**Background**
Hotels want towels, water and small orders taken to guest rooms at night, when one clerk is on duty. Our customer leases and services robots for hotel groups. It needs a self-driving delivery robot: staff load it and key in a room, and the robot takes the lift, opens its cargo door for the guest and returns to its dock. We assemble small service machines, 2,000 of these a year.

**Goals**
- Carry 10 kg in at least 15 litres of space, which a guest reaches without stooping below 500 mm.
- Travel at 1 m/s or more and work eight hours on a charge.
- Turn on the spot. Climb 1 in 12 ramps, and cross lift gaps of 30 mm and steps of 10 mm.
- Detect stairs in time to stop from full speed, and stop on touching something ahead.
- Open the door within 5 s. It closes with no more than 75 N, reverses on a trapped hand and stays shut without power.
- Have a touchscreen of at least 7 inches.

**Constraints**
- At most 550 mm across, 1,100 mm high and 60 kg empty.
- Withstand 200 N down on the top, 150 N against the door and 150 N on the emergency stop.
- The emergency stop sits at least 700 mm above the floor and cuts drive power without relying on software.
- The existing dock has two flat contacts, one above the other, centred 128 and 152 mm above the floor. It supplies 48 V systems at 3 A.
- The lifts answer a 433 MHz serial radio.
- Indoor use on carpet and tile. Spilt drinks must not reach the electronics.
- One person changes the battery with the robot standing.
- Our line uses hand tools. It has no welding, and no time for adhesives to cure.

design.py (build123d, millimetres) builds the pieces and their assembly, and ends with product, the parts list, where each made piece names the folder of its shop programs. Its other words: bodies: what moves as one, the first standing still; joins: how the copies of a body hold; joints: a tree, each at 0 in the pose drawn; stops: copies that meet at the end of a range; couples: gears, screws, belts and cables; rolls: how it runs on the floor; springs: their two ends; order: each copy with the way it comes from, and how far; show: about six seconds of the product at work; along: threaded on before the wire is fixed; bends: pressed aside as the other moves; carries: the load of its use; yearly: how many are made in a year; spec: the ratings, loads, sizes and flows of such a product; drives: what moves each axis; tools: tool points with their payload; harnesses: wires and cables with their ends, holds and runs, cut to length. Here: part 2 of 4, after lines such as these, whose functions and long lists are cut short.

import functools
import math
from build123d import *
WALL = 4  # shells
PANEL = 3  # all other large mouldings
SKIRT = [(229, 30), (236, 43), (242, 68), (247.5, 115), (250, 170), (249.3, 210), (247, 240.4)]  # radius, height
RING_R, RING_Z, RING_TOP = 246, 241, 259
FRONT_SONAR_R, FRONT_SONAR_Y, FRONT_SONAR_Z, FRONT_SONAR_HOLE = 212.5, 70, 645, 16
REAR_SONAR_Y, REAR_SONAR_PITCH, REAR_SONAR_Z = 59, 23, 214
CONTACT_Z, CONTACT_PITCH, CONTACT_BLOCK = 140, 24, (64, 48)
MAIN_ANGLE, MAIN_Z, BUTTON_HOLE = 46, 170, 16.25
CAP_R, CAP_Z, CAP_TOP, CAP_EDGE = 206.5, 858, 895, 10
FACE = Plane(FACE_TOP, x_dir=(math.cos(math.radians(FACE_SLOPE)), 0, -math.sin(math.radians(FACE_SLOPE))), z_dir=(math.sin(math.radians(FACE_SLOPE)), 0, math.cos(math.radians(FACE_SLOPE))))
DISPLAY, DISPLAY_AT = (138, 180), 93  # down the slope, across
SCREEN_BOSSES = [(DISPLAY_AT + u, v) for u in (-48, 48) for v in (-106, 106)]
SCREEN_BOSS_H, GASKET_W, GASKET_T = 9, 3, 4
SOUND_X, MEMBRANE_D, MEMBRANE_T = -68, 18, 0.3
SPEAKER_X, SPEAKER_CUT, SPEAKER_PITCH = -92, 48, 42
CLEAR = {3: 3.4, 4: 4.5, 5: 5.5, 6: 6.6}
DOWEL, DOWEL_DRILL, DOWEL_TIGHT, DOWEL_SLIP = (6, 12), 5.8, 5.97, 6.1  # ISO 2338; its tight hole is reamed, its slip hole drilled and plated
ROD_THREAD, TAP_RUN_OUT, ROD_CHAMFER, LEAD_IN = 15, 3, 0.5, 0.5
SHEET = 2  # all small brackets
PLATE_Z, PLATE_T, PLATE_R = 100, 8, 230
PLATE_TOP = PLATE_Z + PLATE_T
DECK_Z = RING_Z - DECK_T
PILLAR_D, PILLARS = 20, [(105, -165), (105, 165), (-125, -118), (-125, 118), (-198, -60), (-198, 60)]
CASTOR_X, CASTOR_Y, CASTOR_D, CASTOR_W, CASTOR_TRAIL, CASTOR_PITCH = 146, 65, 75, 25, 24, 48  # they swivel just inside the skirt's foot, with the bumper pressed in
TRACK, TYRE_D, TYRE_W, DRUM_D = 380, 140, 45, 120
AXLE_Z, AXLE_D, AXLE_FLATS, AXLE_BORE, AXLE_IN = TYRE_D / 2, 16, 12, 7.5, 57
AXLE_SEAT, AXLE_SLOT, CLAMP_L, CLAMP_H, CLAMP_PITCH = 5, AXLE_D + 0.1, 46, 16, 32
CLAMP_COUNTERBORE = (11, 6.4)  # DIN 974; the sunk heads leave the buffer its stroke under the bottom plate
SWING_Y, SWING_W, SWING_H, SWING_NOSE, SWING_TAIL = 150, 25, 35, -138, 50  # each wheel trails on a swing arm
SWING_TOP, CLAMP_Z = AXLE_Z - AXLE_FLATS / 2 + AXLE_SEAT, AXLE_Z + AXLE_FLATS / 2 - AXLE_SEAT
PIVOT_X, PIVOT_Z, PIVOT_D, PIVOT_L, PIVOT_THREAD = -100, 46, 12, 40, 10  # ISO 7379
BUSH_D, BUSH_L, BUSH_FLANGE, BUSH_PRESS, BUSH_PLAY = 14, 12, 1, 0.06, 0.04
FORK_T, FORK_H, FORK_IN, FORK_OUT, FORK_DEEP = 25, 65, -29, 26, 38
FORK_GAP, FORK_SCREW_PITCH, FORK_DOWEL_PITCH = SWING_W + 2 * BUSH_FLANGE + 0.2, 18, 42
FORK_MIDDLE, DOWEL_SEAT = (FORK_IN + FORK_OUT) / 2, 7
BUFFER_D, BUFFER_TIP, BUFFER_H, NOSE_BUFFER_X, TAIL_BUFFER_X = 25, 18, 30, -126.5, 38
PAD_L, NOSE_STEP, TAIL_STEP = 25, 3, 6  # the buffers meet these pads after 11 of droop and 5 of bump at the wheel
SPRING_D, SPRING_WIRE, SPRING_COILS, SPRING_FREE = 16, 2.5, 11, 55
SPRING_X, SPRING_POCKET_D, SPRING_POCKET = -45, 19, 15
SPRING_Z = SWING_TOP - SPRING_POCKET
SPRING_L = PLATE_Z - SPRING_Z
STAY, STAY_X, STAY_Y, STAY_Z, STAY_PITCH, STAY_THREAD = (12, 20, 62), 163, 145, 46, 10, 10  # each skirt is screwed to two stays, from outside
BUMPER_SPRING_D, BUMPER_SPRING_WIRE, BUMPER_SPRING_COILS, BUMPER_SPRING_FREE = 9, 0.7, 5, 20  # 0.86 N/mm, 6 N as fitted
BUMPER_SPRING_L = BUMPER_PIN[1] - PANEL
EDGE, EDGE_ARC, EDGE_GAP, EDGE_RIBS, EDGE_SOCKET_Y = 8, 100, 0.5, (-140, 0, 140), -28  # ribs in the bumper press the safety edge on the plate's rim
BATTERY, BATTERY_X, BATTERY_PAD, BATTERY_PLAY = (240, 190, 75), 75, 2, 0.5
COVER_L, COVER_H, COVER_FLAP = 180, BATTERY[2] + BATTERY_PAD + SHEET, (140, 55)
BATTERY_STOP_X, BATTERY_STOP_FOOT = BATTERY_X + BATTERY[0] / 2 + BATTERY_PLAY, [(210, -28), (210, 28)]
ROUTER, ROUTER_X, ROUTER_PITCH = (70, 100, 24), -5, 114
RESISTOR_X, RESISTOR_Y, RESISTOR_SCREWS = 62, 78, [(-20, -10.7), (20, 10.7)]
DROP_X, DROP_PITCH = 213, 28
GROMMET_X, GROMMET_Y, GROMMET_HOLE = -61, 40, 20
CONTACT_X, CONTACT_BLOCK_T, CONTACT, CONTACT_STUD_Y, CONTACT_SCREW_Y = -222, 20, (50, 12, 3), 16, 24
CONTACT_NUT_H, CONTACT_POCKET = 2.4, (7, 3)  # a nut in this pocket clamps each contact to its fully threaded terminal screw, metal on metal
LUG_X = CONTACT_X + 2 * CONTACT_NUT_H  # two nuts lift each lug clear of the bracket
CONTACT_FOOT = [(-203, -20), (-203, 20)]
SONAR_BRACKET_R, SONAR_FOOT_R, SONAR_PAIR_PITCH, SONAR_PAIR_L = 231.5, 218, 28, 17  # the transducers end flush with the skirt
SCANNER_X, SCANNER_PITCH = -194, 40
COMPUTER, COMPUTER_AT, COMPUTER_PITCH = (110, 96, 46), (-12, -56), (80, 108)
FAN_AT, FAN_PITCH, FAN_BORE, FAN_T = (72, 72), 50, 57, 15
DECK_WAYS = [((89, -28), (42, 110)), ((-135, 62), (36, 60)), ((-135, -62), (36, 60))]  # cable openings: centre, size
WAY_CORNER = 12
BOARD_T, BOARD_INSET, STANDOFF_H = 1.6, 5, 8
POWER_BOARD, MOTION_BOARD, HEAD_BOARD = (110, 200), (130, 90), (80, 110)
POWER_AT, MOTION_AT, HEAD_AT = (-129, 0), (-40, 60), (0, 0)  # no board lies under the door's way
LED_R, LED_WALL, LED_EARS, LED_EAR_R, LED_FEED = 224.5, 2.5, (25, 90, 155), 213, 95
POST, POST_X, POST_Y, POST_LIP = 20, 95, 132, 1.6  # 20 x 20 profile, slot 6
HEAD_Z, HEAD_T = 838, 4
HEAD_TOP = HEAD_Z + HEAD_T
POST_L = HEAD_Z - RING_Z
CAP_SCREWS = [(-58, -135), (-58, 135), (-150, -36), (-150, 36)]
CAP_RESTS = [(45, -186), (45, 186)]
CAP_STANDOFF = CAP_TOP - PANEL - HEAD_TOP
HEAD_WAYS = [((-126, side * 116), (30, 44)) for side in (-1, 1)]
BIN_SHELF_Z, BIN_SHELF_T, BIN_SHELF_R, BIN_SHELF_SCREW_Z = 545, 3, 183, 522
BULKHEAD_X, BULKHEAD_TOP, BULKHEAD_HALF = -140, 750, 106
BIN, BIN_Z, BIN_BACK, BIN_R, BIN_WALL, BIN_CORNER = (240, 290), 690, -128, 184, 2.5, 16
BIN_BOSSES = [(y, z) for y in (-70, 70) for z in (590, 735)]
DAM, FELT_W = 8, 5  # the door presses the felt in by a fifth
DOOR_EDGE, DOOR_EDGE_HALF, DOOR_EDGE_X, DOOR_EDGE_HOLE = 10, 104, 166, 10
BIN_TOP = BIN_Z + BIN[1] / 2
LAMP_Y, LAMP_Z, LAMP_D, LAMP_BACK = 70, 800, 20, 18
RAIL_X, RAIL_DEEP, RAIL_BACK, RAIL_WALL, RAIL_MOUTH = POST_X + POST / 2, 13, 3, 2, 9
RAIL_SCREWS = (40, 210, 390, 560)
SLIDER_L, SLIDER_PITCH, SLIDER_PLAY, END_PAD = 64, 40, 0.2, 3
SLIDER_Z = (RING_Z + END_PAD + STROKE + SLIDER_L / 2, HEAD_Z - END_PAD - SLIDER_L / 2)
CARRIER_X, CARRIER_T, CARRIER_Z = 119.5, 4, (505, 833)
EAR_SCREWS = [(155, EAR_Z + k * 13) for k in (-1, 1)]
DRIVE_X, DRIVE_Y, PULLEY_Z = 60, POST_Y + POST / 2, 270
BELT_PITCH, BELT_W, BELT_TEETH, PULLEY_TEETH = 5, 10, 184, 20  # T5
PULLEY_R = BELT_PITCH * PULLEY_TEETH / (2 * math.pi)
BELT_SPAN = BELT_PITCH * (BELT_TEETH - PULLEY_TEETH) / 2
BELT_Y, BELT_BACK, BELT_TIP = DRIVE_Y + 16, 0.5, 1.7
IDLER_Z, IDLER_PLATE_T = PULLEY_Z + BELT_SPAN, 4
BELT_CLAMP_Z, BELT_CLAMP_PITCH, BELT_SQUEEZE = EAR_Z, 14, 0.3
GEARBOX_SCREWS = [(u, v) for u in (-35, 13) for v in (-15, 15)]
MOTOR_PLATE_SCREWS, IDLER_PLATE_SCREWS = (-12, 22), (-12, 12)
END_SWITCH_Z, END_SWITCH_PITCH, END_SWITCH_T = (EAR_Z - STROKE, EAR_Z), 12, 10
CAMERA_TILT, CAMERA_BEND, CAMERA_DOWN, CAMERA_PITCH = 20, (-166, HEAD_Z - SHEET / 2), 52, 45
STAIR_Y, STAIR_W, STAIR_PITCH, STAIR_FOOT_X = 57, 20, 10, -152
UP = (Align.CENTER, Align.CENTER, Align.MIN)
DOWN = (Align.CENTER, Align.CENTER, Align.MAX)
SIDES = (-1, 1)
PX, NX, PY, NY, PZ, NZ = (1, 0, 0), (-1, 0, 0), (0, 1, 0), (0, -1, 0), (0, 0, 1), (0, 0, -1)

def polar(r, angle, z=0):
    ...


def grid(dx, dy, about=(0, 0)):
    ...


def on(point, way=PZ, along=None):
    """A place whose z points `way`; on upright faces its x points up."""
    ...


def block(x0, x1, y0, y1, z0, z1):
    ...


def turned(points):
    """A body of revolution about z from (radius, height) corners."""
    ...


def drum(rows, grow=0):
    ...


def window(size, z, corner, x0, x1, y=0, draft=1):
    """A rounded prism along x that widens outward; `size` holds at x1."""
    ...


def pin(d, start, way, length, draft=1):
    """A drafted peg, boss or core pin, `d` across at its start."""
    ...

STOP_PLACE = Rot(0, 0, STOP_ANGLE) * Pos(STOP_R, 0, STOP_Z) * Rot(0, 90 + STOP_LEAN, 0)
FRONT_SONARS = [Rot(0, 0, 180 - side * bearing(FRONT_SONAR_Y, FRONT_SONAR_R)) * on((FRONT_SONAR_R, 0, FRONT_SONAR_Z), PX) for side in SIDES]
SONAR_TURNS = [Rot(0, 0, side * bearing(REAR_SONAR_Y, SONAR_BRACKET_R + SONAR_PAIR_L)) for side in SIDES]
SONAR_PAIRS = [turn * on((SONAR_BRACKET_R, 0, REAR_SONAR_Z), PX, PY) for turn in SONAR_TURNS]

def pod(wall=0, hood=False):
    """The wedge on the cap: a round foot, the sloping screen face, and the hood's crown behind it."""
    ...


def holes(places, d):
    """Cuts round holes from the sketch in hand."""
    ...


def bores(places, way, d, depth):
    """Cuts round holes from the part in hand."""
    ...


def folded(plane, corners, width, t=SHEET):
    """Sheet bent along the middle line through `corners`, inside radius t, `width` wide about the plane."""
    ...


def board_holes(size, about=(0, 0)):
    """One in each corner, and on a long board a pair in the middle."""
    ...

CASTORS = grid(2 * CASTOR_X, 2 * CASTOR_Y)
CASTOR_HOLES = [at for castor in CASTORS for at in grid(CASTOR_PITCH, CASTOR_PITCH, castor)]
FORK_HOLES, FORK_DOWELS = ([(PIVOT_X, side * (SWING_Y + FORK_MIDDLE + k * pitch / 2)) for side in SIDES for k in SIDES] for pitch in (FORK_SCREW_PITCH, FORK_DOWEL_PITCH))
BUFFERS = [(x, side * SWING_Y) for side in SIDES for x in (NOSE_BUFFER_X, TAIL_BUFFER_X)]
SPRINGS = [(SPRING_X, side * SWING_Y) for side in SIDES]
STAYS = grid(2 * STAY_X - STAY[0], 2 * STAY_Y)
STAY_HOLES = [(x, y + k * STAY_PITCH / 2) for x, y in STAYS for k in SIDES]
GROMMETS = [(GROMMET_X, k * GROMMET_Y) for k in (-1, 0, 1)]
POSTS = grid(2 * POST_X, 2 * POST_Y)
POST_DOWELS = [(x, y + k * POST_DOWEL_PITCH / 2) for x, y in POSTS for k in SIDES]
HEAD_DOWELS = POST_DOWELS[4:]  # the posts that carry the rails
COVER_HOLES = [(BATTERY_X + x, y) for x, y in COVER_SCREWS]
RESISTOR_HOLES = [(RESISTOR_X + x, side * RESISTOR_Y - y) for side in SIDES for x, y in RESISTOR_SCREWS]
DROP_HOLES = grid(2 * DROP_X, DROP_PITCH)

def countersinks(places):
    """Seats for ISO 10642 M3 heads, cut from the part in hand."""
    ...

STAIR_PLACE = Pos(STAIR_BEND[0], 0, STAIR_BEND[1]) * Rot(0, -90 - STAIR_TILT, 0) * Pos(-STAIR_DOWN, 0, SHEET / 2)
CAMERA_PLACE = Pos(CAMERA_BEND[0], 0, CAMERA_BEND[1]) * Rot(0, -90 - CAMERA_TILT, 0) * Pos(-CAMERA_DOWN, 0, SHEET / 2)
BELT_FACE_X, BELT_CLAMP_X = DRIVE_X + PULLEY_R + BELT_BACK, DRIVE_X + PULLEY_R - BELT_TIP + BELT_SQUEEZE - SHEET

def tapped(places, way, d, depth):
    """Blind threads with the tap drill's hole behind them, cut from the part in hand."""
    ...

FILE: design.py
def make_swing_arm():
    """Its origin lies on its top face, under the axle."""
    eye = [((PIVOT_X, side * SWING_W / 2, PIVOT_Z - SWING_TOP), (0, -side, 0)) for side in SIDES]
    with BuildPart() as arm:
        with Locations(((SWING_NOSE + SWING_TAIL) / 2, 0, 0)):
            Box(SWING_TAIL - SWING_NOSE, SWING_W, SWING_H, align=DOWN)
        for x, length, depth in ((0, AXLE_SLOT, AXLE_SEAT), (SWING_NOSE + PAD_L / 2, PAD_L, NOSE_STEP), (SWING_TAIL - PAD_L / 2, PAD_L, TAIL_STEP)):
            with Locations((x, 0, 0)):
                Box(length, SWING_W, depth, align=DOWN, mode=Mode.SUBTRACT)
        bores([(SPRING_X, 0, 0)], NZ, SPRING_POCKET_D, SPRING_POCKET)
        tapped([(k * CLAMP_PITCH / 2, 0, 0) for k in SIDES], NZ, 6, ROD_THREAD)
        bores([eye[0][0]], PY, BUSH_D, SWING_W)  # H7 for the bushes
        add([Solid.make_cone(BUSH_D / 2 + LEAD_IN, BUSH_D / 2, LEAD_IN, Plane(at, z_dir=way)) for at, way in eye], mode=Mode.SUBTRACT)
    return arm.part


def make_pivot_fork():
    """Its origin lies on its top face, over the arm; x points outboard."""
    axis = PIVOT_Z - PLATE_Z
    dowels = [(FORK_MIDDLE + k * FORK_DOWEL_PITCH / 2, 0, 0) for k in SIDES]
    with BuildPart() as fork:
        with Locations((FORK_MIDDLE, 0, 0)):
            Box(FORK_OUT - FORK_IN, FORK_T, FORK_H, align=DOWN)
        with Locations((0, 0, -FORK_H)):
            Box(FORK_GAP, FORK_T, FORK_DEEP, align=UP, mode=Mode.SUBTRACT)
        bores([(0, 0, axis)], PX, PIVOT_D, FORK_OUT)  # H7 for the screw's shoulder
        add(Solid.make_cone(PIVOT_D / 2 + LEAD_IN, PIVOT_D / 2, LEAD_IN, Plane((FORK_OUT, 0, axis), z_dir=NX)), mode=Mode.SUBTRACT)
        bores([(0, 0, axis)], NX, PIVOT_THREAD, -FORK_IN)
        tapped([(FORK_MIDDLE + k * FORK_SCREW_PITCH / 2, 0, 0) for k in SIDES], NZ, 6, ROD_THREAD)
        bores(dowels, NZ, DOWEL_TIGHT, DOWEL_SEAT + 1)
        bores(dowels, NZ, DOWEL_DRILL, DOWEL_SEAT + TAP_RUN_OUT)
    return fork.part


def make_axle_clamp():
    with BuildPart() as clamp:
        Box(CLAMP_L, SWING_W, CLAMP_H, align=DOWN)
        Box(AXLE_SLOT, SWING_W, AXLE_SEAT, align=DOWN, mode=Mode.SUBTRACT)
        bores([(k * CLAMP_PITCH / 2, 0, 0) for k in SIDES], NZ, CLEAR[6], CLAMP_H)
        bores([(k * CLAMP_PITCH / 2, 0, -CLAMP_H) for k in SIDES], PZ, *CLAMP_COUNTERBORE)
    return clamp.part


def make_skirt_stay():
    with BuildPart() as stay:
        Box(*STAY, align=DOWN)
        tapped([(0, k * STAY_PITCH / 2, 0) for k in SIDES], NZ, 4, STAY_THREAD)
        bores([(-STAY[0] / 2, 0, STAY_Z - PLATE_Z)], PX, 5, STAY[0])
    return stay.part


def post_section():
    face, lip = POST / 2, POST / 2 - POST_LIP
    half = [(face + 1, 3.1), (lip, 3.1), (lip, 5.6), (6.8, 5.6), (4, 2.8)]
    with BuildSketch() as section:
        RectangleRounded(POST, POST, 1)
        with PolarLocations(0, 4):
            Polygon(*half, *[(u, -v) for u, v in half[::-1]], align=None, mode=Mode.SUBTRACT)
        Circle(2.1, mode=Mode.SUBTRACT)
    return section.sketch


def make_post():
    with BuildPart() as post:
        extrude(post_section(), POST_L)
        bores([(0, 0, 0)], PZ, 5, ROD_THREAD)
        bores([(0, 0, POST_L)], NZ, 5, ROD_THREAD)
    return post.part


def rail_section():
    start = (Align.MIN, Align.CENTER)
    with BuildSketch() as section:
        RectangleRounded(RAIL_DEEP, POST, 0.5, align=start)
        with Locations((RAIL_BACK, 0)):
            Rectangle(RAIL_DEEP - RAIL_BACK - RAIL_WALL, POST - 2 * RAIL_WALL, align=start, mode=Mode.SUBTRACT)
            Rectangle(RAIL_DEEP, RAIL_MOUTH, align=start, mode=Mode.SUBTRACT)
    return section.sketch


def make_door_rail():
    with BuildPart() as rail:
        extrude(rail_section(), POST_L)
        bores([(0, 0, z) for z in RAIL_SCREWS], PX, CLEAR[3], RAIL_BACK)
        countersinks([Plane((RAIL_BACK, 0, z), z_dir=PX).location for z in RAIL_SCREWS])
    return rail.part


def slider_section():
    start = (Align.MIN, Align.CENTER)
    with BuildSketch() as section:
        with Locations((RAIL_BACK + SLIDER_PLAY, 0)):
            RectangleRounded(RAIL_DEEP - RAIL_BACK - RAIL_WALL - 2 * SLIDER_PLAY, POST - 2 * RAIL_WALL - 2 * SLIDER_PLAY, 0.8, align=start)
            Rectangle(CARRIER_X - RAIL_X - RAIL_BACK - SLIDER_PLAY, RAIL_MOUTH - 1, align=start)
    return section.sketch


def make_slider():
    with BuildPart() as slider:
        extrude(slider_section(), SLIDER_L / 2, both=True)
        bores([(0, 0, k * SLIDER_PITCH / 2) for k in SIDES], PX, 4, POST)
    return slider.part


def coils(d, wire, length):
    with BuildPart() as spring:
        Cylinder(d / 2, length, align=UP)
        Hole(d / 2 - wire)
    return spring.part


def make_spring():
    return coils(SPRING_D, SPRING_WIRE, SPRING_L)


def make_bumper_spring():
    return coils(BUMPER_SPRING_D, BUMPER_SPRING_WIRE, BUMPER_SPRING_L)


# ================================================================ bin and boards
def bin_body(wall=0):
    with BuildPart() as tub:
        add(window((BIN[0] - 2 * wall, BIN[1] - 2 * wall), BIN_Z, BIN_CORNER - wall, BIN_BACK + wall, BIN_R + 1))
        fillet(tub.edges().group_by(Axis.X)[0], 7 - wall)
    return tub.part


def make_bin(drilled=True):
    with BuildPart() as liner:
        add(bin_body())
        add([pin(7.2, (BULKHEAD_X, *at), PX, BIN_BACK - BULKHEAD_X + 1) for at in BIN_BOSSES])
        add(pin(5, (BULKHEAD_X, 0, BIN_Z), PX, BIN_BACK - BULKHEAD_X + 1))  # the sprue's stub
        add(bin_body(BIN_WALL), mode=Mode.SUBTRACT)
        add([pin(2.9, (BULKHEAD_X, *at), PX, BIN_BACK - BULKHEAD_X, -0.5) for at in BIN_BOSSES], mode=Mode.SUBTRACT)
        bores([(BIN_BACK - 1, LAMP_Y, LAMP_Z)], PX, LAMP_D, 5)
        add(drum([(BIN_R, 500), (BIN_R, 900)]), mode=Mode.INTERSECT)
        if drilled:  # for the door edge's socket
            bores([(DOOR_EDGE_X, 0, BIN_TOP)], NZ, DOOR_EDGE_HOLE, 2 * BIN_WALL)
    return liner.part


def bare_board(size):
    with BuildPart() as board:
        with BuildSketch():
            Rectangle(*size)
            holes(board_holes(size), 3.2)
        extrude(amount=BOARD_T)
    return board.part


def make_power_board():
    return bare_board(POWER_BOARD)


def make_motion_board():
    return bare_board(MOTION_BOARD)


def make_head_board():
    return bare_board(HEAD_BOARD)


# ================================================================ standard parts
HEADS = {  # across, high, key
    "ISO4762": {3: (5.5, 3, 2.5), 4: (7, 4, 3), 5: (8.5, 5, 4), 6: (10, 6, 5)},
    "ISO7380": {3: (5.7, 1.65, 2), 4: (7.6, 2.2, 2.5), 5: (9.5, 2.75, 3), 6: (10.5, 3.3, 4)},
    "ISO10642": {3: (6.72, 1.86, 2)},
    "TAPPING": {2.9: (5.5, 2.4, 2), 3.5: (6.6, 2.9, 2.5)},
}


@functools.cache
def make_screw(name):
    kind, size = name.split()
    d, length = map(float, size.lstrip("M").split("x"))
    across, high, key = HEADS[kind][d]
    r = across / 2
    tip = [(0, -length), (0.1 * d, -length), (d / 2, 0.8 * d - length)] if kind == "TAPPING" else [(0, -length), (0.4 * d, -length), (d / 2, 0.1 * d - length)]
    head = {
        "ISO4762": [(d / 2, 0), (r, 0), (r, 0.9 * high), (0.9 * r, high), (0, high)],
        "ISO7380": [(d / 2, 0), (r, 0), (r, 0.15 * high), (0.9 * r, 0.4 * high), (0.42 * r, high), (0, high)],
        "ISO10642": [(d / 2, -high), (r, 0), (0, 0)],
        "TAPPING": [(d / 2, 0), (r, 0), (r, 0.58 * high), (0.66 * r, high), (0, high)],
    }[kind]
    with BuildPart() as screw:
        add(turned(tip + head))
        with BuildSketch(Plane.XY.offset(head[-1][1])):
            RegularPolygon(key / 2, 6, major_radius=False)
        extrude(amount=-0.55 * high, mode=Mode.SUBTRACT)
    return screw.part


def make_nut(d, flats, high):
    with BuildPart() as nut:
        with BuildSketch():
            RegularPolygon(flats / 2, 6, major_radius=False)
            Circle(d / 2, mode=Mode.SUBTRACT)
        extrude(amount=high)
    return nut.part


def make_lock_nut(d, flats, high, overall):
    """ISO 10511, with its nylon insert."""
    with BuildPart() as nut:
        add(make_nut(d, flats, high))
        add(turned([(d / 2, high), (0.47 * flats, high), (0.47 * flats, overall - 0.5), (0.4 * flats, overall), (d / 2, overall)]))
    return nut.part


SPACER_M = 3  # both threads, major diameter
SPACER_PITCH = 0.5  # thread pitch
SPACER_L = 8  # length of the hexagon, the height that it gives
SPACER_STUD = 6  # stud length
SPACER_AF = 5.5  # width across flats
SPACER_DEPTH = 6  # female thread depth


def make_spacer_standoff():
    up, down = (Align.CENTER, Align.CENTER, Align.MIN), (Align.CENTER, Align.CENTER, Align.MAX)
    with BuildPart() as standoff:
        Cylinder(0.59 * SPACER_AF, SPACER_L, align=up)
        chamfer(standoff.edges().filter_by(GeomType.CIRCLE), 0.08 * SPACER_AF)  # turned ends, which cut the hexagon's corners
        with BuildSketch():
            RegularPolygon(SPACER_AF / 2, 6, major_radius=False, rotation=30)
        extrude(amount=SPACER_L, mode=Mode.INTERSECT)
        with Locations((0, 0, SPACER_L)):
            Cylinder(SPACER_M / 2, SPACER_DEPTH, align=down, mode=Mode.SUBTRACT)  # female thread, at its major diameter
        Cylinder(SPACER_M / 2 - 0.65 * SPACER_PITCH, 1.5 * SPACER_PITCH, align=down)  # undercut
        with Locations((0, 0, -1.5 * SPACER_PITCH)):
            Cylinder(SPACER_M / 2, SPACER_STUD - 1.5 * SPACER_PITCH, align=down)  # stud
        chamfer(standoff.edges().group_by(Axis.Z)[0], 0.6 * SPACER_PITCH)
    return standoff.part


def make_cap_standoff():
    with BuildPart() as standoff:
        with BuildSketch():
            RegularPolygon(3.5, 6, major_radius=False)
        extrude(amount=CAP_STANDOFF)
        Cylinder(2, 6, align=DOWN)
        bores([(0, 0, CAP_STANDOFF)], NZ, 4, 8)
    return standoff.part


def make_slot_nut(d):
    """Its sprung ball presses on the slot's floor, so it stays where it is put."""
    with BuildPart() as nut:
        with BuildSketch(Plane.YZ.offset(-4)):
            Polygon((-5, 0), (-5, -2), (-3.9, -3.1), (3.9, -3.1), (5, -2), (5, 0), (2.9, 0), (2.9, 1.3), (-2.9, 1.3), (-2.9, 0), align=None)
        extrude(amount=11.5, dir=PX)
        with Locations((5.2, 0, -2.9)):
            Sphere(1.5)
        Hole(d / 2)
    return nut.part


SHOULDERS = {6: (5, 9.5, 3.86, 2.4, 10, 4.5, 3), 12: (10, 16, 7.91, 3, 18, 8, 6)}  # thread, its length, neck, its length, head, its height, key


def make_shoulder_screw(d, length):
    """ISO 7379; the shoulder seats on z = 0, and is drawn at the low limit of h8."""
    thread, reach, neck, run_out, head, high, key = SHOULDERS[d]
    r = (d - 0.03) / 2
    with BuildPart() as screw:
        add(turned([(0, -reach), (0.4 * thread, -reach), (thread / 2, 0.1 * thread - reach), (thread / 2, -run_out), (neck / 2, -run_out), (neck / 2, 0), (r, 0), (r, length),
                    (head / 2, length), (head / 2, length + 0.9 * high), (0.46 * head, length + high), (0, length + high)]))
        with BuildSketch(Plane.XY.offset(length + high)):
            RegularPolygon(key / 2, 6, major_radius=False)
        extrude(amount=-0.55 * high, mode=Mode.SUBTRACT)
    return screw.part


def make_dowel():
    with BuildPart() as dowel:
        Cylinder(DOWEL[0] / 2, DOWEL[1], align=UP)
        chamfer(dowel.edges().filter_by(GeomType.CIRCLE), 0.6)
    return dowel.part


def ring(bore, outside, z0, z1):
    return turned([(bore / 2, z0), (outside / 2, z0), (outside / 2, z1), (bore / 2, z1)])


def make_bush():
    r, bore, end = (BUSH_D + BUSH_PRESS) / 2, (PIVOT_D + BUSH_PLAY) / 2, BUSH_FLANGE - BUSH_L
    return turned([(bore, BUSH_FLANGE), (bore, end), (r - 0.4, end), (r, end + 0.8), (r, 0), (10, 0), (10, BUSH_FLANGE)])


def make_bump_stop():
    return turned([(0, -BUFFER_H), (BUFFER_TIP / 2, -BUFFER_H), (BUFFER_D / 2, -3), (BUFFER_D / 2, 0), (3, 0), (3, 12), (0, 12)])


def make_end_pad():
    return turned([(0, -END_PAD), (2.5, -END_PAD), (3, 0), (0, 0)])


def make_sonar_sleeve():
    r, back = FRONT_SONAR_HOLE / 2, -WALL - 0.2
    return turned([(6, back - 1.5), (r + 0.5, back - 1.5), (r + 1.5, back), (r, back), (r, 0), (r + 1, 0), (r + 0.5, 0.8), (6, 0.8)])


def make_router_stud():
    return turned([(0, 0), (2, 0), (2, 9.5), (1.55, 10), (0, 10)])


def make_edge_grommet():
    r = GROMMET_HOLE / 2
    return turned([(r - 1.5, -1.5), (r + 2, -1.5), (r + 2, 0), (r, 0), (r, PLATE_T), (r + 2, PLATE_T), (r + 2, PLATE_T + 1.5), (r - 1.5, PLATE_T + 1.5)])


def make_edging(size, t):
    """A rubber channel round a cable opening in a plate of thickness t."""
    with BuildPart() as edging:
        for grow, low, high, mode in ((2.5, -1, t + 1, Mode.ADD), (2.5, 0, t, Mode.SUBTRACT), (0, 0, t, Mode.ADD), (-1, -1, t + 1, Mode.SUBTRACT)):
            with BuildSketch(Plane.XY.offset(low)):
                RectangleRounded(size[0] + 2 * grow, size[1] + 2 * grow, WAY_CORNER + grow)
            extrude(amount=high - low, mode=mode)
    return edging.part


def make_tie_mount():
    with BuildPart() as mount:
        Box(19, 19, 1.5, align=UP)
        Box(9, 7, 5, align=UP)
        with Locations((0, 0, 1.5)):
            Box(5, 7, 2, align=UP, mode=Mode.SUBTRACT)
    return mount.part


# ================================================================ bought units
SOCKETS = {  # mouth across, mouth high, deep
    "XT90": (21.2, 10.4, 10), "RJ45": (11.9, 7, 13), "USB-A": (12.5, 5.1, 12), "USB-C": (8.9, 3.2, 6.5), "SMA": (8.1, 8.1, 2.5),
    "JST XH 2": (7.7, 6.1, 5), "JST XH 6": (17.7, 6.1, 5), "JST VH 2": (8.3, 8.9, 7), "JST PH 2": (6.2, 4.9, 4.5), "JST PH 3": (8.2, 4.9, 4.5), "JST PH 4": (10.2, 4.9, 4.5), "JST PH 6": (14.2, 4.9, 4.5),
}
PORTS = {  # kind, mouth, way out, pin row, in each unit's own frame
    "Battery": {"power": ("XT90", (BATTERY[0] / 2 - 16, -BATTERY[1] / 2, 45), NY, PZ)},
    "Router": {"lan": ("RJ45", (ROUTER[0] / 2, -34, 12), PX, PY), "power": ("JST XH 2", (-ROUTER[0] / 2, -35, 12), NX, PY), "aerial": ("SMA", (-ROUTER[0] / 2, 35, 12), NX, PY)},
    "Computer": {
        "lan": ("RJ45", (COMPUTER[0] / 2, 22, 26), PX, PY), "power": ("JST VH 2", (-COMPUTER[0] / 2, -9, 20), NX, PY),
        "scanner": ("RJ45", (-COMPUTER[0] / 2, 10, 20), NX, PY), "camera": ("USB-A", (-COMPUTER[0] / 2, -28, 20), NX, PY), "serial": ("JST PH 3", (-COMPUTER[0] / 2, 36, 26), NX, PY),
    },
    "Laser scanner": {"lan": ("RJ45", (25, -8, 20), PX, PY), "power": ("JST XH 2", (25, 10, 20), PX, PY)},
    "Depth camera": {"usb": ("USB-C", (-2, -45, 6), NY, PX)},
    "Safety edge": {"io": ("JST PH 2", (PLATE_R - 12, EDGE_SOCKET_Y, PLATE_Z - 4), NX, PY)},
    "Door edge": {"io": ("JST PH 2", (DOOR_EDGE_X, 0, BIN_TOP), PZ, PY)},
    "Drop sensor": {"io": ("JST PH 3", (-6.5, 0, 8), NX, PY)},
    "Stair sensor": {"io": ("JST PH 3", (0, -9, 7.5), NY, PX)},
    "Front sonar": {"io": ("JST PH 4", (0, 0, -14), NZ, PY)},
    "Sonar pair": {"io": ("JST PH 4", (22, 0, 4), PX, PY)},
    "Door motor": {"io": ("JST PH 6", (-104, 0, -16.5), NX, PY)},
    "Touchscreen": {"io": ("JST XH 6", (DISPLAY_AT - 60, 40, -20), NZ, PY)},
}


def sockets(unit):
    """Cuts a unit's sockets from the part in hand."""
    for kind, at, out, row in PORTS[unit].values():
        wide, high, deep = SOCKETS[kind]
        add(Plane(at, x_dir=row, z_dir=out).location * block(-wide / 2, wide / 2, -high / 2, high / 2, -deep, 0), mode=Mode.SUBTRACT)


def make_castor_plate():
    with BuildPart() as plate:
        with BuildSketch():
            RectangleRounded(60, 60, 5)
            holes(grid(CASTOR_PITCH, CASTOR_PITCH), 6.2)
        extrude(amount=-2)
        add(turned([(0, -14), (3.6, -14), (5.8, -12.2), (4, -12.2), (4, -5.9), (18.4, -5.9), (14.4, -2), (0, -2)]))  # upper race and king pin
    return plate.part


CASTOR_AXLE = Location((-CASTOR_TRAIL, 0, CASTOR_D / 2 - PLATE_Z), (90, 0, 0))


def make_castor_fork():
    x, z, web = -CASTOR_TRAIL, CASTOR_D / 2 - PLATE_Z, CASTOR_W / 2 + 3
    with BuildPart() as fork:
        add(folded(Plane.YZ, [(-web, z - 10), (-web, -11), (web, -11), (web, z - 10)], 80))
        with BuildSketch(Plane.XZ) as cheek:
            Polygon((20, -9), (-20, -9), (x - 11, z - 9), (x + 5, z - 9), (20, -22), align=None)
            fillet(cheek.vertices().group_by(Axis.Y)[0], 7)
        extrude(amount=20, both=True, mode=Mode.INTERSECT)
        add(turned([(0, -10), (20, -10), (18.4, -6), (0, -6)]))  # lower race
        Cylinder(4.1, 30, mode=Mode.SUBTRACT)
        with Locations(CASTOR_AXLE):
            Cylinder(3, 2 * web + 9)
            with Locations((0, 0, -web - 3), (0, 0, web + 3)):
                Cylinder(5, 4)
    return fork.part


def make_castor_wheel():
    w = CASTOR_W / 2
    half = [(3.1, w + 1.8), (9, w + 1.8), (9, 4), (26, 4), (26, w), (CASTOR_D / 2, w)]
    with BuildPart() as wheel:
        add(CASTOR_AXLE * turned([*[(r, -w) for r, w in half], *half[::-1]]))
        fillet(wheel.edges().filter_by(GeomType.CIRCLE).sort_by(SortBy.RADIUS)[-2:], 3.2)
    return wheel.part


# The hub wheel's parts turn about z, which points outboard from the middle of the tread.
STATOR_TEETH, STATOR_D, STACK, MAGNETS = 27, 104, (-7, 13), 30


def make_hub_axle():
    shoulder = SWING_Y + SWING_W / 2 - TRACK / 2
    with BuildPart() as axle:
        add(turned([(AXLE_BORE / 2, -AXLE_IN), (AXLE_D / 2, -AXLE_IN), (AXLE_D / 2, shoulder), (10, shoulder), (10, -22.6), (8.48, -22.6), (8.48, 19), (0, 19), (0, -10), (AXLE_BORE / 2, -10)]))
        with Locations((0, 0, shoulder)), GridLocations(0, AXLE_FLATS + 10, 1, 2):
            Box(20, 10, 40, align=DOWN, mode=Mode.SUBTRACT)
    return axle.part


def make_hub_stator():
    with BuildPart() as stator:
        with BuildSketch(Plane.XY.offset(STACK[0])):
            Circle(STATOR_D / 2)
            with PolarLocations(0, STATOR_TEETH, 180 / STATOR_TEETH):
                Polygon((34, -1.9), (50, -3.8), (50, -1), (53, -1), (53, 1), (50, 1), (50, 3.8), (34, 1.9), align=None, mode=Mode.SUBTRACT)
            Circle(27, mode=Mode.SUBTRACT)
        extrude(amount=STACK[1] - STACK[0])
        add(ring(16.96, 56, STACK[0], 5))
    return stator.part


def make_hub_winding():
    with BuildPart() as coils:
        add(ring(60, 72, STACK[1], STACK[1] + 2))  # phase links
        add(ring(68, 72, STACK[0] - 2, STACK[0]))
        with BuildSketch(Plane.XY.offset(STACK[0] - 3.5)):
            with PolarLocations(0, STATOR_TEETH):
                Polygon((35, -3.6), (49, -5.2), (49, 5.2), (35, 3.6), align=None)
        extrude(amount=STACK[1] - STACK[0] + 7)
        with BuildSketch(Plane.XY.offset(STACK[0])):
            with PolarLocations(42, STATOR_TEETH):
                Rectangle(16, 4.3)
        extrude(amount=STACK[1] - STACK[0], mode=Mode.SUBTRACT)
    return coils.part


def make_hub_driver():
    with BuildPart() as driver:
        add(ring(20, 64, STACK[0] - BOARD_T, STACK[0]))
        with Locations((0, 0, STACK[0] - BOARD_T)), PolarLocations(26, 7):  # six transistors and the encoder's reader
            Box(6, 5, 1.5, align=DOWN)
    return driver.part


def make_hub_magnets():
    with BuildPart() as magnets:
        with BuildSketch(Plane.XY.offset(STACK[0])):
            Circle(DRUM_D / 2 - 4)
            Circle(STATOR_D / 2 + 0.6, mode=Mode.SUBTRACT)
            with PolarLocations(STATOR_D / 2 + 1.5, MAGNETS):
                Rectangle(3, 1, mode=Mode.SUBTRACT)
        extrude(amount=STACK[1] - STACK[0])
    return magnets.part


def make_hub_drum():
    r, w = DRUM_D / 2, TYRE_W / 2
    return turned([(r - 4, -19), (r, -19), (r, w), (0, w), (0, 19.5), (17.5, 19.5), (17.5, 9), (22, 9), (22, 19), (r - 4, 19)])


def make_hub_cover():
    r, w = DRUM_D / 2, TYRE_W / 2
    with BuildPart() as cover:
        add(turned([(17.5, -w), (r, -w), (r, -19), (r - 4, -19), (r - 4, -17), (r - 7, -17), (r - 7, -19), (22, -19), (22, -12.5), (17.5, -12.5)]))
        with Locations((0, 0, -w)), PolarLocations(r - 2.6, 6):  # screw heads
            Cylinder(2.3, 1.5, align=DOWN)
    return cover.part


def make_hub_bearing():
    """6003-2RS."""
    return turned([(8.5, 0), (11.4, 0), (11.4, 0.6), (15, 0.6), (15, 0), (17.5, 0), (17.5, 10), (15, 10), (15, 9.4), (11.4, 9.4), (11.4, 10), (8.5, 10)])


def make_tyre():
    with BuildPart() as tyre:
        add(ring(DRUM_D, TYRE_D, -TYRE_W / 2, TYRE_W / 2))
        fillet(tyre.edges().filter_by(GeomType.CIRCLE).sort_by(SortBy.RADIUS)[-2:], 7)
        add([ring(TYRE_D - 4, TYRE_D + 2, z - 1, z + 1) for z in (-8, 8)], mode=Mode.SUBTRACT)
    return tyre.part


def make_battery():
    with BuildPart() as pack:
        Box(*BATTERY, align=UP)
        fillet(pack.edges().filter_by(Axis.Z) + pack.edges().group_by(Axis.Z)[-1], 5)
        sockets("Battery")
        with Locations(Plane(PORTS["Battery"]["power"][1], PZ, NY).offset(-1)), GridLocations(11, 0, 2, 1):  # contacts
            Cylinder(2.3, 10, align=DOWN)
    return pack.part


def make_battery_pad():
    with BuildPart() as pad:
        Box(150, 90, BATTERY_PAD, align=UP)
    return pad.part


def make_braking_resistor():
    with BuildPart() as resistor:
        Box(50, 15, 15, align=UP)
        with Locations((0, 0, 15)), GridLocations(0, 4, 1, 3):
            Box(50, 1.6, 2, align=DOWN, mode=Mode.SUBTRACT)
        with Locations(*RESISTOR_SCREWS):
            Box(10, 8, SHEET, align=UP)
        bores([(*at, 0) for at in RESISTOR_SCREWS], PZ, 3.2, SHEET)
    return resistor.part


def make_router():
    with BuildPart() as router:
        Box(*ROUTER, align=UP)
        fillet(router.edges().filter_by(Axis.Z), 3)
        Box(24, ROUTER_PITCH + 12, SHEET, align=UP)
        bores([(0, side * ROUTER_PITCH / 2, 0) for side in SIDES], PZ, CLEAR[4], SHEET)
        sockets("Router")
    return router.part


def make_computer():
    with BuildPart() as computer:
        Box(*COMPUTER, align=UP)
        with Locations((0, 0, COMPUTER[2])), GridLocations(0, 8, 1, 11):  # cooling fins
            Box(COMPUTER[0], 5, 9, align=DOWN, mode=Mode.SUBTRACT)
        Box(COMPUTER_PITCH[0] + 14, COMPUTER_PITCH[1] + 11, SHEET, align=UP)
        bores([(*at, 0) for at in grid(*COMPUTER_PITCH)], PZ, CLEAR[4], SHEET)
        sockets("Computer")
    return computer.part


def make_laser_scanner():
    with BuildPart() as scanner:
        Box(50, 50, 35, align=UP)
        fillet(scanner.edges().filter_by(Axis.Z), 4)
        add(turned([(0, 35), (23, 35), (20, 60), (21, 60), (21, 66), (19, 67), (0, 67)]))
        bores([(*at, 0) for at in grid(SCANNER_PITCH, SCANNER_PITCH)], PZ, 3, 6)
        sockets("Laser scanner")
    return scanner.part


def make_depth_camera():
    with BuildPart() as camera:
        with BuildSketch():
            RectangleRounded(25, 90, 5)
        extrude(amount=25)
        bores([(0, y, 25) for y in (-32, -17, 8, 32)], NZ, 9, 1)
        bores([(0, side * CAMERA_PITCH / 2, 0) for side in SIDES], PZ, 3, 5)
        sockets("Depth camera")
    return camera.part


def make_drop_sensor():
    with BuildPart() as sensor:
        Box(13, 20, 14, align=UP)
        Box(9, DROP_PITCH + 8, SHEET, align=UP)
        bores([(0, side * DROP_PITCH / 2, 0) for side in SIDES], PZ, CLEAR[3], SHEET)
        bores([(0, side * 2.5, 14) for side in SIDES], NZ, 3.5, 1)
        sockets("Drop sensor")
    return sensor.part


def make_stair_sensor():
    with BuildPart() as sensor:
        Box(16, 18, 11, align=UP)
        bores([(0, side * STAIR_PITCH / 2, 0) for side in SIDES], PZ, 3, 4.6)
        bores([(side * 2.5, 0, 11) for side in SIDES], NZ, 3.5, 1)
        sockets("Stair sensor")
    return sensor.part


def make_sonar_pair():
    with BuildPart() as sonar:
        Box(44, 18, 8, align=UP)
        with GridLocations(REAR_SONAR_PITCH, 0, 2, 1):
            Cylinder(5, SONAR_PAIR_L, align=UP)
        bores([(side * SONAR_PAIR_PITCH / 2, 0, 0) for side in SIDES], PZ, 3, 5)
        sockets("Sonar pair")
    return sonar.part


def make_front_sonar():
    """Its face ends flush with its sleeve, outside the shell."""
    collar = -WALL - 1.7
    with BuildPart() as sonar:
        add(turned([(0, -14), (8, -14), (8, collar), (6.25, collar), (6.25, 0.8), (0, 0.8)]))
        sockets("Front sonar")
    return sonar.part


def make_safety_edge():
    with BuildPart() as edge:
        with BuildSketch(Plane.XZ.rotated((0, 0, -EDGE_ARC / 2))):
            with Locations((PLATE_R + EDGE / 2, PLATE_Z + PLATE_T / 2)):
                RectangleRounded(EDGE, PLATE_T, 1)
        revolve(axis=Axis.Z, revolution_arc=EDGE_ARC)
        y0, y1 = EDGE_SOCKET_Y - 5, EDGE_SOCKET_Y + 5
        add([block(PLATE_R - 12, PLATE_R + 3, y0, y1, PLATE_Z - 8, PLATE_Z), block(PLATE_R, PLATE_R + 3, y0, y1, PLATE_Z, PLATE_Z + 2)])  # socket
        sockets("Safety edge")
    return edge.part


def make_door_edge():
    """It lines the bin's roof lip: what the rising door lifts against it sends the door back down."""
    low = BIN_TOP - BIN_WALL - DOOR_EDGE
    with BuildPart() as edge:
        add(ring(2 * (BIN_R - DOOR_EDGE), 2 * BIN_R, low, BIN_TOP))
        add(block(0, 300, -DOOR_EDGE_HALF, DOOR_EDGE_HALF, low, BIN_TOP), mode=Mode.INTERSECT)
        add(block(DOOR_EDGE_X - 7, BIN_R - DOOR_EDGE / 2, -7, 7, low, BIN_TOP))
        add(bin_body(BIN_WALL), mode=Mode.INTERSECT)
        with Locations((DOOR_EDGE_X, 0, BIN_TOP)):
            Cylinder(DOOR_EDGE_HOLE / 2 - 0.2, 2 * BIN_WALL, align=DOWN)
        sockets("Door edge")
    return edge.part


def make_led_strip():
    with BuildPart() as strip:
        add(ring(2 * LED_R, 2 * LED_R + 4, RING_Z + 6, RING_TOP - 2))
        add(block(0, 300, -4, 4, 200, 300), mode=Mode.SUBTRACT)
    return strip.part


def make_felt_wiper():
    with BuildPart() as felt:
        add(ring(2 * BIN_SHELF_R, 2 * (BIN_SHELF_R + FELT_W), BIN_SHELF_Z - BIN_SHELF_T, BIN_SHELF_Z))
        add(block(0, 300, -110, 110, 500, 600), mode=Mode.INTERSECT)
    return felt.part


def make_spill_dam():
    """On the bin's very lip, it keeps a spilt drink away from the door's way."""
    with BuildPart() as dam:
        add(bin_body(BIN_WALL))
        add(ring(2 * (BIN_R - DAM), 2 * BIN_R, BIN_SHELF_Z, BIN_SHELF_Z + 30), mode=Mode.INTERSECT)
        inset = BIN_WALL + DAM
        add(window((BIN[0] - 2 * inset, BIN[1] - 2 * inset), BIN_Z, BIN_CORNER - inset, CARRIER_X, BIN_R + 1), mode=Mode.SUBTRACT)
    return dam.part


def make_screen_gasket():
    """It seals the glass to the frame, which presses it in by a quarter."""
    with BuildPart() as gasket:
        with BuildSketch(Plane.XY.offset(-2 * PANEL)):
            with Locations((DISPLAY_AT, 0)):
                RectangleRounded(DISPLAY[0] + 2 * GASKET_W, DISPLAY[1] + 2 * GASKET_W, 2 + GASKET_W)
                RectangleRounded(*DISPLAY, 2, mode=Mode.SUBTRACT)
        extrude(amount=GASKET_T)
    return gasket.part


def make_sound_membrane():
    plug = lambda d: pod(PANEL, True) & Solid.make_cylinder(d / 2, 30, Plane((SOUND_X, 0, 950)))
    with BuildPart() as membrane:
        add(plug(MEMBRANE_D))
        add(Pos(0, 0, -MEMBRANE_T) * plug(MEMBRANE_D + 2), mode=Mode.SUBTRACT)
    return membrane.part


def make_bin_lamp():
    r, catch = LAMP_D / 2 - 0.1, -BIN_WALL - 0.1
    return turned([(0, -LAMP_BACK), (r, -LAMP_BACK), (r, catch - 4), (r + 0.5, catch - 0.5), (r + 0.5, catch), (r, catch), (r, 0), (14, 0), (12, 3), (0, 4)])


def make_fan_frame():
    with BuildPart() as frame:
        with BuildSketch():
            RectangleRounded(60, 60, 4)
            holes(grid(FAN_PITCH, FAN_PITCH), 4.3)
            holes([(0, 0)], FAN_BORE)
        extrude(amount=FAN_T)
        Cylinder(14.5, 2.8, align=UP)
        with PolarLocations(21.5, 3, 90):
            Box(16, 3.8, 2.4, align=UP)
    return frame.part


def make_fan_rotor():
    with BuildPart() as rotor:
        add(ring(0, 29, 2.8, FAN_T - 0.5))
        with Locations((0, 0, 8.8)), PolarLocations(20, 7):
            Box(13.6, 14, 0.9, rotation=(40, 0, 0))
    return rotor.part


def make_speaker():
    with BuildPart() as speaker:
        with BuildSketch():
            RectangleRounded(52, 52, 6)
            holes(grid(SPEAKER_PITCH, SPEAKER_PITCH), 3.4)
            holes([(0, 0)], 44)
        extrude(amount=0.8)
        add(turned([(0, -32), (19, -32), (19, -29), (20, -29), (20, -21), (19, -21), (19, -18), (21, -18), (23.4, 0.4), (21, 0.4), (8.6, -14), (0, -11)]))
    return speaker.part


def make_touchscreen():
    with BuildPart() as screen:
        with Locations((DISPLAY_AT, 0, -2 * PANEL)):
            Box(DISPLAY[0] + 18, DISPLAY[1] + 16, 14, align=DOWN)
        for u, v in SCREEN_BOSSES:
            with Locations((u, v - math.copysign(2, v), -PANEL - SCREEN_BOSS_H)):
                Box(12, 14, 2, align=DOWN)
        bores([(*at, -PANEL - SCREEN_BOSS_H) for at in SCREEN_BOSSES], NZ, 3.2, 2)
        sockets("Touchscreen")
    return screen.part


def make_display_glass():
    with BuildPart() as glass:
        with Locations((DISPLAY_AT, 0, -2 * PANEL)):
            Box(DISPLAY[0] - 0.6, DISPLAY[1] - 0.6, 2 * PANEL - 1, align=UP)
        fillet(glass.edges().filter_by(Axis.Z), 2)
    return glass.part


BUTTON_CURVE = 0.3  # a wall's curve under the nut
STOP_BACK, MAIN_BACK = 34, 28


def make_stop_button():
    with BuildPart() as button:
        add(turned([(0, -9.5), (8, -9.5), (8, 0), (10, 0), (10, 4), (9, 5), (0, 5)]))
        Box(11, 11, STOP_BACK - 6, align=DOWN)
        with GridLocations(6, 7, 2, 2):
            Box(2.8, 0.5, STOP_BACK, align=DOWN)
    return button.part

def make_stop_head():
    with BuildPart() as head:
        add(ring(0, 30, 13, 27))
        fillet(head.edges().group_by(Axis.Z)[-1], 7)
        add(ring(0, 13, 5, 13))
    return head.part


def make_main_switch():
    with BuildPart() as switch:
        add(turned([(0, 6 - MAIN_BACK), (7, 6 - MAIN_BACK), (7, -9.5), (8, -9.5), (8, 0), (9, 0), (8.5, 2), (6, 2), (6, 3), (0, 3)]))
        with GridLocations(6, 0, 2, 1):
            Box(2.8, 0.5, MAIN_BACK, align=DOWN)
    return switch.part


def make_end_switch():
    """It senses through its broad outer face, at the end away from the screws."""
    with BuildPart() as switch:
        with Locations((0, 8, 0)):
            Box(18, 30, END_SWITCH_T, align=UP)
        bores([(side * END_SWITCH_PITCH / 2, 0, 0) for side in SIDES], PZ, 3.2, END_SWITCH_T)
        bores([(side * END_SWITCH_PITCH / 2, 0, END_SWITCH_T) for side in SIDES], NZ, 5.9, 2.5)
    return switch.part


# The door drive's parts lie in the gear motor's frame: the shaft along z, x down.
def make_door_gearbox():
    with BuildPart() as gearbox:
        with Locations((-11, 0, 0)):
            Box(58, 40, 33, align=DOWN)
        fillet(gearbox.edges().filter_by(Axis.Z), 3)
        Cylinder(6.5, 1, align=UP)
        Cylinder(4.05, 60, mode=Mode.SUBTRACT)
        bores([(*at, 0) for at in GEARBOX_SCREWS], NZ, 4, 6)
    return gearbox.part


def make_door_motor():
    with BuildPart() as motor:
        add(Plane((-40, 0, -16.5), z_dir=NX).location * turned([(0, 0), (15.75, 0), (15.75, 52), (14, 52), (14, 64), (0, 64)]))  # can and encoder cap
        sockets("Door motor")
    return motor.part


def make_door_shaft():
    with BuildPart() as shaft:
        add(ring(0, 8, -29.9, 15))
        with Locations((7, 0, 3)):
            Box(8, 8, 12, align=UP, mode=Mode.SUBTRACT)
    return shaft.part


PULLEY_SEAT = 2.5


def make_pulley():
    with BuildPart() as pulley:
        with BuildSketch(Plane.XY.offset(7.5)):
            Circle(15.4)
            with PolarLocations(15.4, PULLEY_TEETH, 180 / PULLEY_TEETH):
                Polygon((0.3, 1.7), (-1.85, 0.9), (-1.85, -0.9), (0.3, -1.7), align=None, mode=Mode.SUBTRACT)
        extrude(amount=12)
        add([ring(0, 23, 0, 6), ring(0, 36, 6, 7.5), ring(0, 36, 19.5, 21)])
        Hole(4)
        bores([(0, 0, 3)], PX, 4, 12)
    return pulley.part


def make_set_screw():
    with BuildPart() as screw:
        add(Solid.make_cylinder(2, 8, Plane((3, 0, 3), z_dir=PX)))
    return screw.part


def make_idler():
    r = PULLEY_R - BELT_TIP
    return turned([(8, 6.5), (18, 6.5), (18, 8), (r, 8), (r, 20), (18, 20), (18, 21.5), (8, 21.5), (8, 16.45), (6, 16.45), (6, 11.55), (8, 11.55)])


IDLER_HUB = 22


def make_idler_bearings():
    """Two 625 bearings on their spacer sleeve."""
    foot = IDLER_PLATE_T - SHEET
    return turned([(2.5, foot), (5, foot), (5, 6.5), (7.97, 6.5), (7.97, 11.5), (4, 11.5), (4, 16.5), (7.97, 16.5), (7.97, 21.5), (4.5, 21.5), (4.5, IDLER_HUB), (2.5, IDLER_HUB)])


def belt_point(s, out):
    """The point `s` along the belt's pitch line and `out` beyond it."""
    half = BELT_PITCH * BELT_TEETH / 2
    r, run = PULLEY_R + out, s % half - BELT_SPAN
    x, y = (BELT_SPAN / 2 + run, r) if run < 0 else (BELT_SPAN / 2 + r * math.sin(run / PULLEY_R), r * math.cos(run / PULLEY_R))
    turn = 1 if s < half else -1
    return (turn * x - BELT_SPAN / 2, turn * y)


def make_belt():
    tooth = [(-1.3, -0.5), (-0.85, -BELT_TIP), (0.85, -BELT_TIP), (1.3, -0.5)]
    with BuildPart() as belt:
        with BuildSketch():
            with Locations((-BELT_SPAN / 2, 0)):
                SlotCenterToCenter(BELT_SPAN, 2 * (PULLEY_R + BELT_BACK))
            add(Face(Wire.make_polygon([belt_point((k + 0.5) * BELT_PITCH + u, out) for k in range(BELT_TEETH) for u, out in tooth][::-1])), mode=Mode.SUBTRACT)
        extrude(amount=BELT_W / 2, both=True)
    return belt.part


def make_aerial():
    return turned([(0, 0), (20, 0), (20, 10), (16, 15), (0, 15)])


def make_lift_radio():
    with BuildPart() as radio:
        Box(44, 28, 12, align=UP)
        with Locations((14, 0, 0)):
            Cylinder(4, 44, align=UP)
    return radio.part


# ================================================================ where each copy stands
def level(places, z, way=PZ):
    return [on((*at, z), way) for at in places]


HERE, FRONT = [Location()], [Rot(0, 0, 180)]
HALVES = HERE + FRONT
WHEELS = [on((0, side * TRACK / 2, AXLE_Z), (0, side, 0), PX) for side in SIDES]
CASTOR_PLACES = [Pos(*at, PLATE_Z) * Rot(0, 0, 180) for at in CASTORS]
DRIVE, IDLER = (on((DRIVE_X, DRIVE_Y, z), PY, NZ) for z in (PULLEY_Z, IDLER_Z))
MAIN_PLACE = on(polar(SKIRT[4][0], MAIN_ANGLE, MAIN_Z), polar(1, MAIN_ANGLE))
ROUTER_STUDS = level([(ROUTER_X, side * ROUTER_PITCH / 2) for side in SIDES], PLATE_TOP + COVER_H - SHEET)
BOARDS = {"Power": (POWER_BOARD, POWER_AT, PLATE_TOP), "Motion": (MOTION_BOARD, MOTION_AT, RING_Z), "Head": (HEAD_BOARD, HEAD_AT, HEAD_TOP)}
STANDOFFS = [at for size, about, z in BOARDS.values() for at in level(board_holes(size, about), z)]
CONTACT_FACE = CONTACT_X - CONTACT_BLOCK_T
CONTACT_STUDS = [(y, CONTACT_Z + z) for y, z in grid(2 * CONTACT_STUD_Y, CONTACT_PITCH)]
RAIL_SEATS = [on((RAIL_X, side * POST_Y, RING_Z + z), PX) for side in SIDES for z in RAIL_SCREWS]
SHELF_SEATS = [on((x * POST_X, side * (POST_Y - POST / 2), BIN_SHELF_SCREW_Z), (0, -side, 0)) for side in SIDES for x in SIDES]
DRIVE_SEATS = [on((POST_X, DRIVE_Y, z + up), PY) for z, ups in ((PULLEY_Z, MOTOR_PLATE_SCREWS), (IDLER_Z, IDLER_PLATE_SCREWS)) for up in ups]
SWITCH_SEATS = [on((POST_X, -DRIVE_Y, z + k * END_SWITCH_PITCH / 2), NY) for z in END_SWITCH_Z for k in SIDES]
BUMPER_SEATS = [on((-STAY_X, side * STAY_Y, STAY_Z), NX) for side in SIDES]
STAIR_SENSORS = [Pos(0, side * STAIR_Y) * STAIR_PLACE * Rot(0, 0, 90 + 90 * side) for side in SIDES]
AERIAL_AT, RADIO_AT = (10, 115), (35, -110)


def raised(places, by):
    return [at * Pos(0, 0, by) for at in places]


PLACES = {
    **dict.fromkeys(["Rear shell", "Rear skirt", "Badge panel", "Cargo door", "Door trim", "Top cap", "Hood", "Bin", "Bin shelf", "Door carrier", "Belt arm"], HERE),
    **dict.fromkeys(["Contact bracket", "Battery stop", "Camera bracket", "Felt wiper", "Spill dam", "Door edge", "Sound membrane"], HERE),
    **dict.fromkeys(["Front shell", "Front skirt", "Front scoop", "Sensor window", "Safety edge"], FRONT),
    **dict.fromkeys(["Ring diffuser", "LED carrier"], HALVES),
    **dict.fromkeys(["Screen frame", "Touchscreen", "Display glass", "Screen gasket"], [FACE.location]),
    **dict.fromkeys(["Castor plate", "Castor fork", "Castor wheel"], CASTOR_PLACES),
    **dict.fromkeys(["Hub axle", "Hub stator", "Hub winding", "Hub driver", "Hub drum", "Hub magnets", "Hub cover", "Tyre"], WHEELS),
    **dict.fromkeys(["Motor plate", "Door gearbox", "Door motor", "Door shaft"], [DRIVE]),
    **dict.fromkeys(["Pulley", "Pulley set screw"], raised([DRIVE], PULLEY_SEAT)),
    **dict.fromkeys(["Idler", "Idler bearings"], raised([IDLER], SHEET)),
    **dict.fromkeys(["Battery", "Battery cover"], [Pos(BATTERY_X, 0, PLATE_TOP)]),
    **dict.fromkeys(["Fan frame", "Fan rotor"], [Pos(*FAN_AT, RING_Z)]),
    **dict.fromkeys(["Stop button", "Stop head"], [STOP_PLACE]),
    **{f"{name} board": [Pos(*about, z + STANDOFF_H)] for name, (_, about, z) in BOARDS.items()},
    "Bottom plate": [Pos(0, 0, PLATE_Z)],
    "Deck": [Pos(0, 0, DECK_Z)],
    "Head plate": [Pos(0, 0, HEAD_Z)],
    "Pillar": level(PILLARS, PLATE_TOP),
    "Swing arm": [Pos(0, side * SWING_Y, SWING_TOP) for side in SIDES],
    "Pivot fork": [on((PIVOT_X, side * SWING_Y, PLATE_Z), PZ, (0, side, 0)) for side in SIDES],
    "Pivot bush": [on((PIVOT_X, side * SWING_Y + k * SWING_W / 2, PIVOT_Z), (0, k, 0)) for side in SIDES for k in SIDES],
    "Pivot screw": [on((PIVOT_X, side * (SWING_Y - FORK_GAP / 2), PIVOT_Z), (0, side, 0)) for side in SIDES],
    "Fork dowel": level(FORK_DOWELS, PLATE_Z - DOWEL_SEAT),
    "Spring": level(SPRINGS, SPRING_Z),
    "Bump stop": level(BUFFERS, PLATE_Z),
    "Axle clamp": [on((0, side * SWING_Y, CLAMP_Z), NZ) for side in SIDES],
    "Skirt stay": level(STAYS, PLATE_Z),
    **dict.fromkeys(["Bumper screw", "Bumper spring"], BUMPER_SEATS),
    "Hub bearing": [at * Pos(0, 0, z) for at in WHEELS for z in (-22.5, 9)],
    "Battery pad": [Pos(BATTERY_X, 0, PLATE_TOP + BATTERY[2])],
    "Router": [Pos(ROUTER_X, 0, PLATE_TOP + COVER_H)],
    "Router stud": ROUTER_STUDS,
    "Router nut": raised(ROUTER_STUDS, 2 * SHEET),
    "Board standoff": STANDOFFS,
    "Braking resistor": level([(RESISTOR_X, side * RESISTOR_Y) for side in SIDES], PLATE_Z, NZ),
    "Drop sensor": [on((end * DROP_X, 0, PLATE_Z), NZ, (end, 0, 0)) for end in SIDES],
    "Contact block": [on((CONTACT_X, 0, CONTACT_Z), NX, PY)],
    "Charge contact": [on((CONTACT_FACE, 0, CONTACT_Z + k * CONTACT_PITCH / 2), NX, PY) for k in SIDES],
    "Contact nut": [on((CONTACT_X, *at), PX) for at in CONTACT_STUDS[2:]],
    "Terminal nut": [on((CONTACT_X + k * CONTACT_NUT_H, *at), PX) for k in (0, 1) for at in CONTACT_STUDS[:2]] + [on((CONTACT_FACE, *at), PX) for at in CONTACT_STUDS[:2]],
    "Lug nut": [on((LUG_X + 0.8, *at), PX) for at in CONTACT_STUDS[:2]],
    "LED strip": [Rot(0, 0, LED_FEED)],
    "Rear sonar bracket": SONAR_TURNS,
    "Sonar pair": SONAR_PAIRS,
    "Front sonar": FRONT_SONARS,
    "Sonar sleeve": FRONT_SONARS,
    "Laser scanner": [Pos(SCANNER_X, 0, RING_Z)],
    "Computer": [Pos(*COMPUTER_AT, RING_Z)],
    "Main switch": [MAIN_PLACE],
    "Button nut": raised([STOP_PLACE], -WALL - BUTTON_CURVE - 3) + raised([MAIN_PLACE], -PANEL - BUTTON_CURVE - 3),
    "Edge grommet": level(GROMMETS, PLATE_Z),
    "Rear edging": [Pos(*DECK_WAYS[0][0], DECK_Z)],
    "Front edging": [Pos(*at, DECK_Z) for at, _ in DECK_WAYS[1:]],
    "Head edging": [Pos(*at, HEAD_Z) for at, _ in HEAD_WAYS],
    "Arm nut": [on((CARRIER_X - SHEET, *at), NX) for at in EAR_SCREWS],
    "Post": level(POSTS, RING_Z),
    "Post dowel": level(POST_DOWELS, DECK_Z) + level(HEAD_DOWELS, HEAD_TOP, NZ),
    "Door rail": [Pos(RAIL_X, side * POST_Y, RING_Z) for side in SIDES],
    "Slider": [Pos(RAIL_X, side * POST_Y, z) for z in SLIDER_Z for side in SIDES],
    "End pad": [on((RAIL_X + 6.5, side * POST_Y, z), way) for z, way in ((RING_Z, NZ), (HEAD_Z, PZ)) for side in SIDES],
    "Rail nut": raised(RAIL_SEATS + SWITCH_SEATS, -POST_LIP),
    "Drive nut": raised(DRIVE_SEATS, -POST_LIP),
    "Shelf nut": raised(SHELF_SEATS, -POST_LIP),
    "Idler plate": [IDLER],
    "Idler nut": [IDLER * Rot(180, 0, 0)],
    "Belt": raised([DRIVE], BELT_Y - DRIVE_Y),
    "Belt clamp": [on((BELT_CLAMP_X, BELT_Y, BELT_CLAMP_Z), PX, PY)],
    "Belt nut": [on((BELT_FACE_X + SHEET, BELT_Y + k * BELT_CLAMP_PITCH / 2, BELT_CLAMP_Z), PX) for k in SIDES],
    "End switch": [on((POST_X, -DRIVE_Y, z), NY, NZ) for z in END_SWITCH_Z],
    "Bin lamp": [on((BIN_BACK + BIN_WALL, LAMP_Y, LAMP_Z), PX)],
    "Depth camera": [CAMERA_PLACE],
    "Stair bracket": [Pos(0, side * STAIR_Y) for side in SIDES],
    "Stair sensor": STAIR_SENSORS,
    "Cap standoff": level(CAP_SCREWS + CAP_RESTS, HEAD_TOP),
    "Speaker": [Pos(SPEAKER_X, 0, CAP_TOP)],
    "Aerial": [Pos(*AERIAL_AT, HEAD_TOP)],
    "Lift radio": [Pos(*RADIO_AT, HEAD_TOP)],
}

SCREWS = {  # those in tapped metal have a locking patch
    "Castor screw": ("ISO7380 M6x8", level(CASTOR_HOLES, PLATE_Z - 2, NZ)),
    "Base screw": ("ISO4762 M6x20", level(PILLARS, PLATE_Z, NZ)),
    "Deck screw": ("ISO4762 M6x16", level(PILLARS, RING_Z)),
    "Fork screw": ("ISO4762 M6x20", level(FORK_HOLES, PLATE_TOP)),
    "Seat screw": ("ISO4762 M6x8", level(SPRINGS, PLATE_Z, NZ)),  # its head centres the spring
    "Stay screw": ("ISO4762 M4x16", level(STAY_HOLES, PLATE_TOP)),
    "Axle screw": ("ISO4762 M6x25", level([(k * CLAMP_PITCH / 2, side * SWING_Y) for side in SIDES for k in SIDES], CLAMP_Z + CLAMP_H - CLAMP_COUNTERBORE[1])),
    "Cover screw": ("ISO7380 M5x8", level(COVER_HOLES, PLATE_TOP + SHEET)),
    "Foot screw": ("ISO7380 M4x8", level(BATTERY_STOP_FOOT + CONTACT_FOOT, PLATE_TOP + SHEET)),
    "Sensor screw": ("ISO7380 M3x6", level(RESISTOR_HOLES + DROP_HOLES, PLATE_Z - SHEET, NZ)),
    "Board screw": ("ISO7380 M3x6", raised(STANDOFFS, STANDOFF_H + BOARD_T)),
    "Contact screw": ("ISO10642 M3x30", [on((CONTACT_FACE - CONTACT[2], *at), NX) for at in CONTACT_STUDS[2:]]),
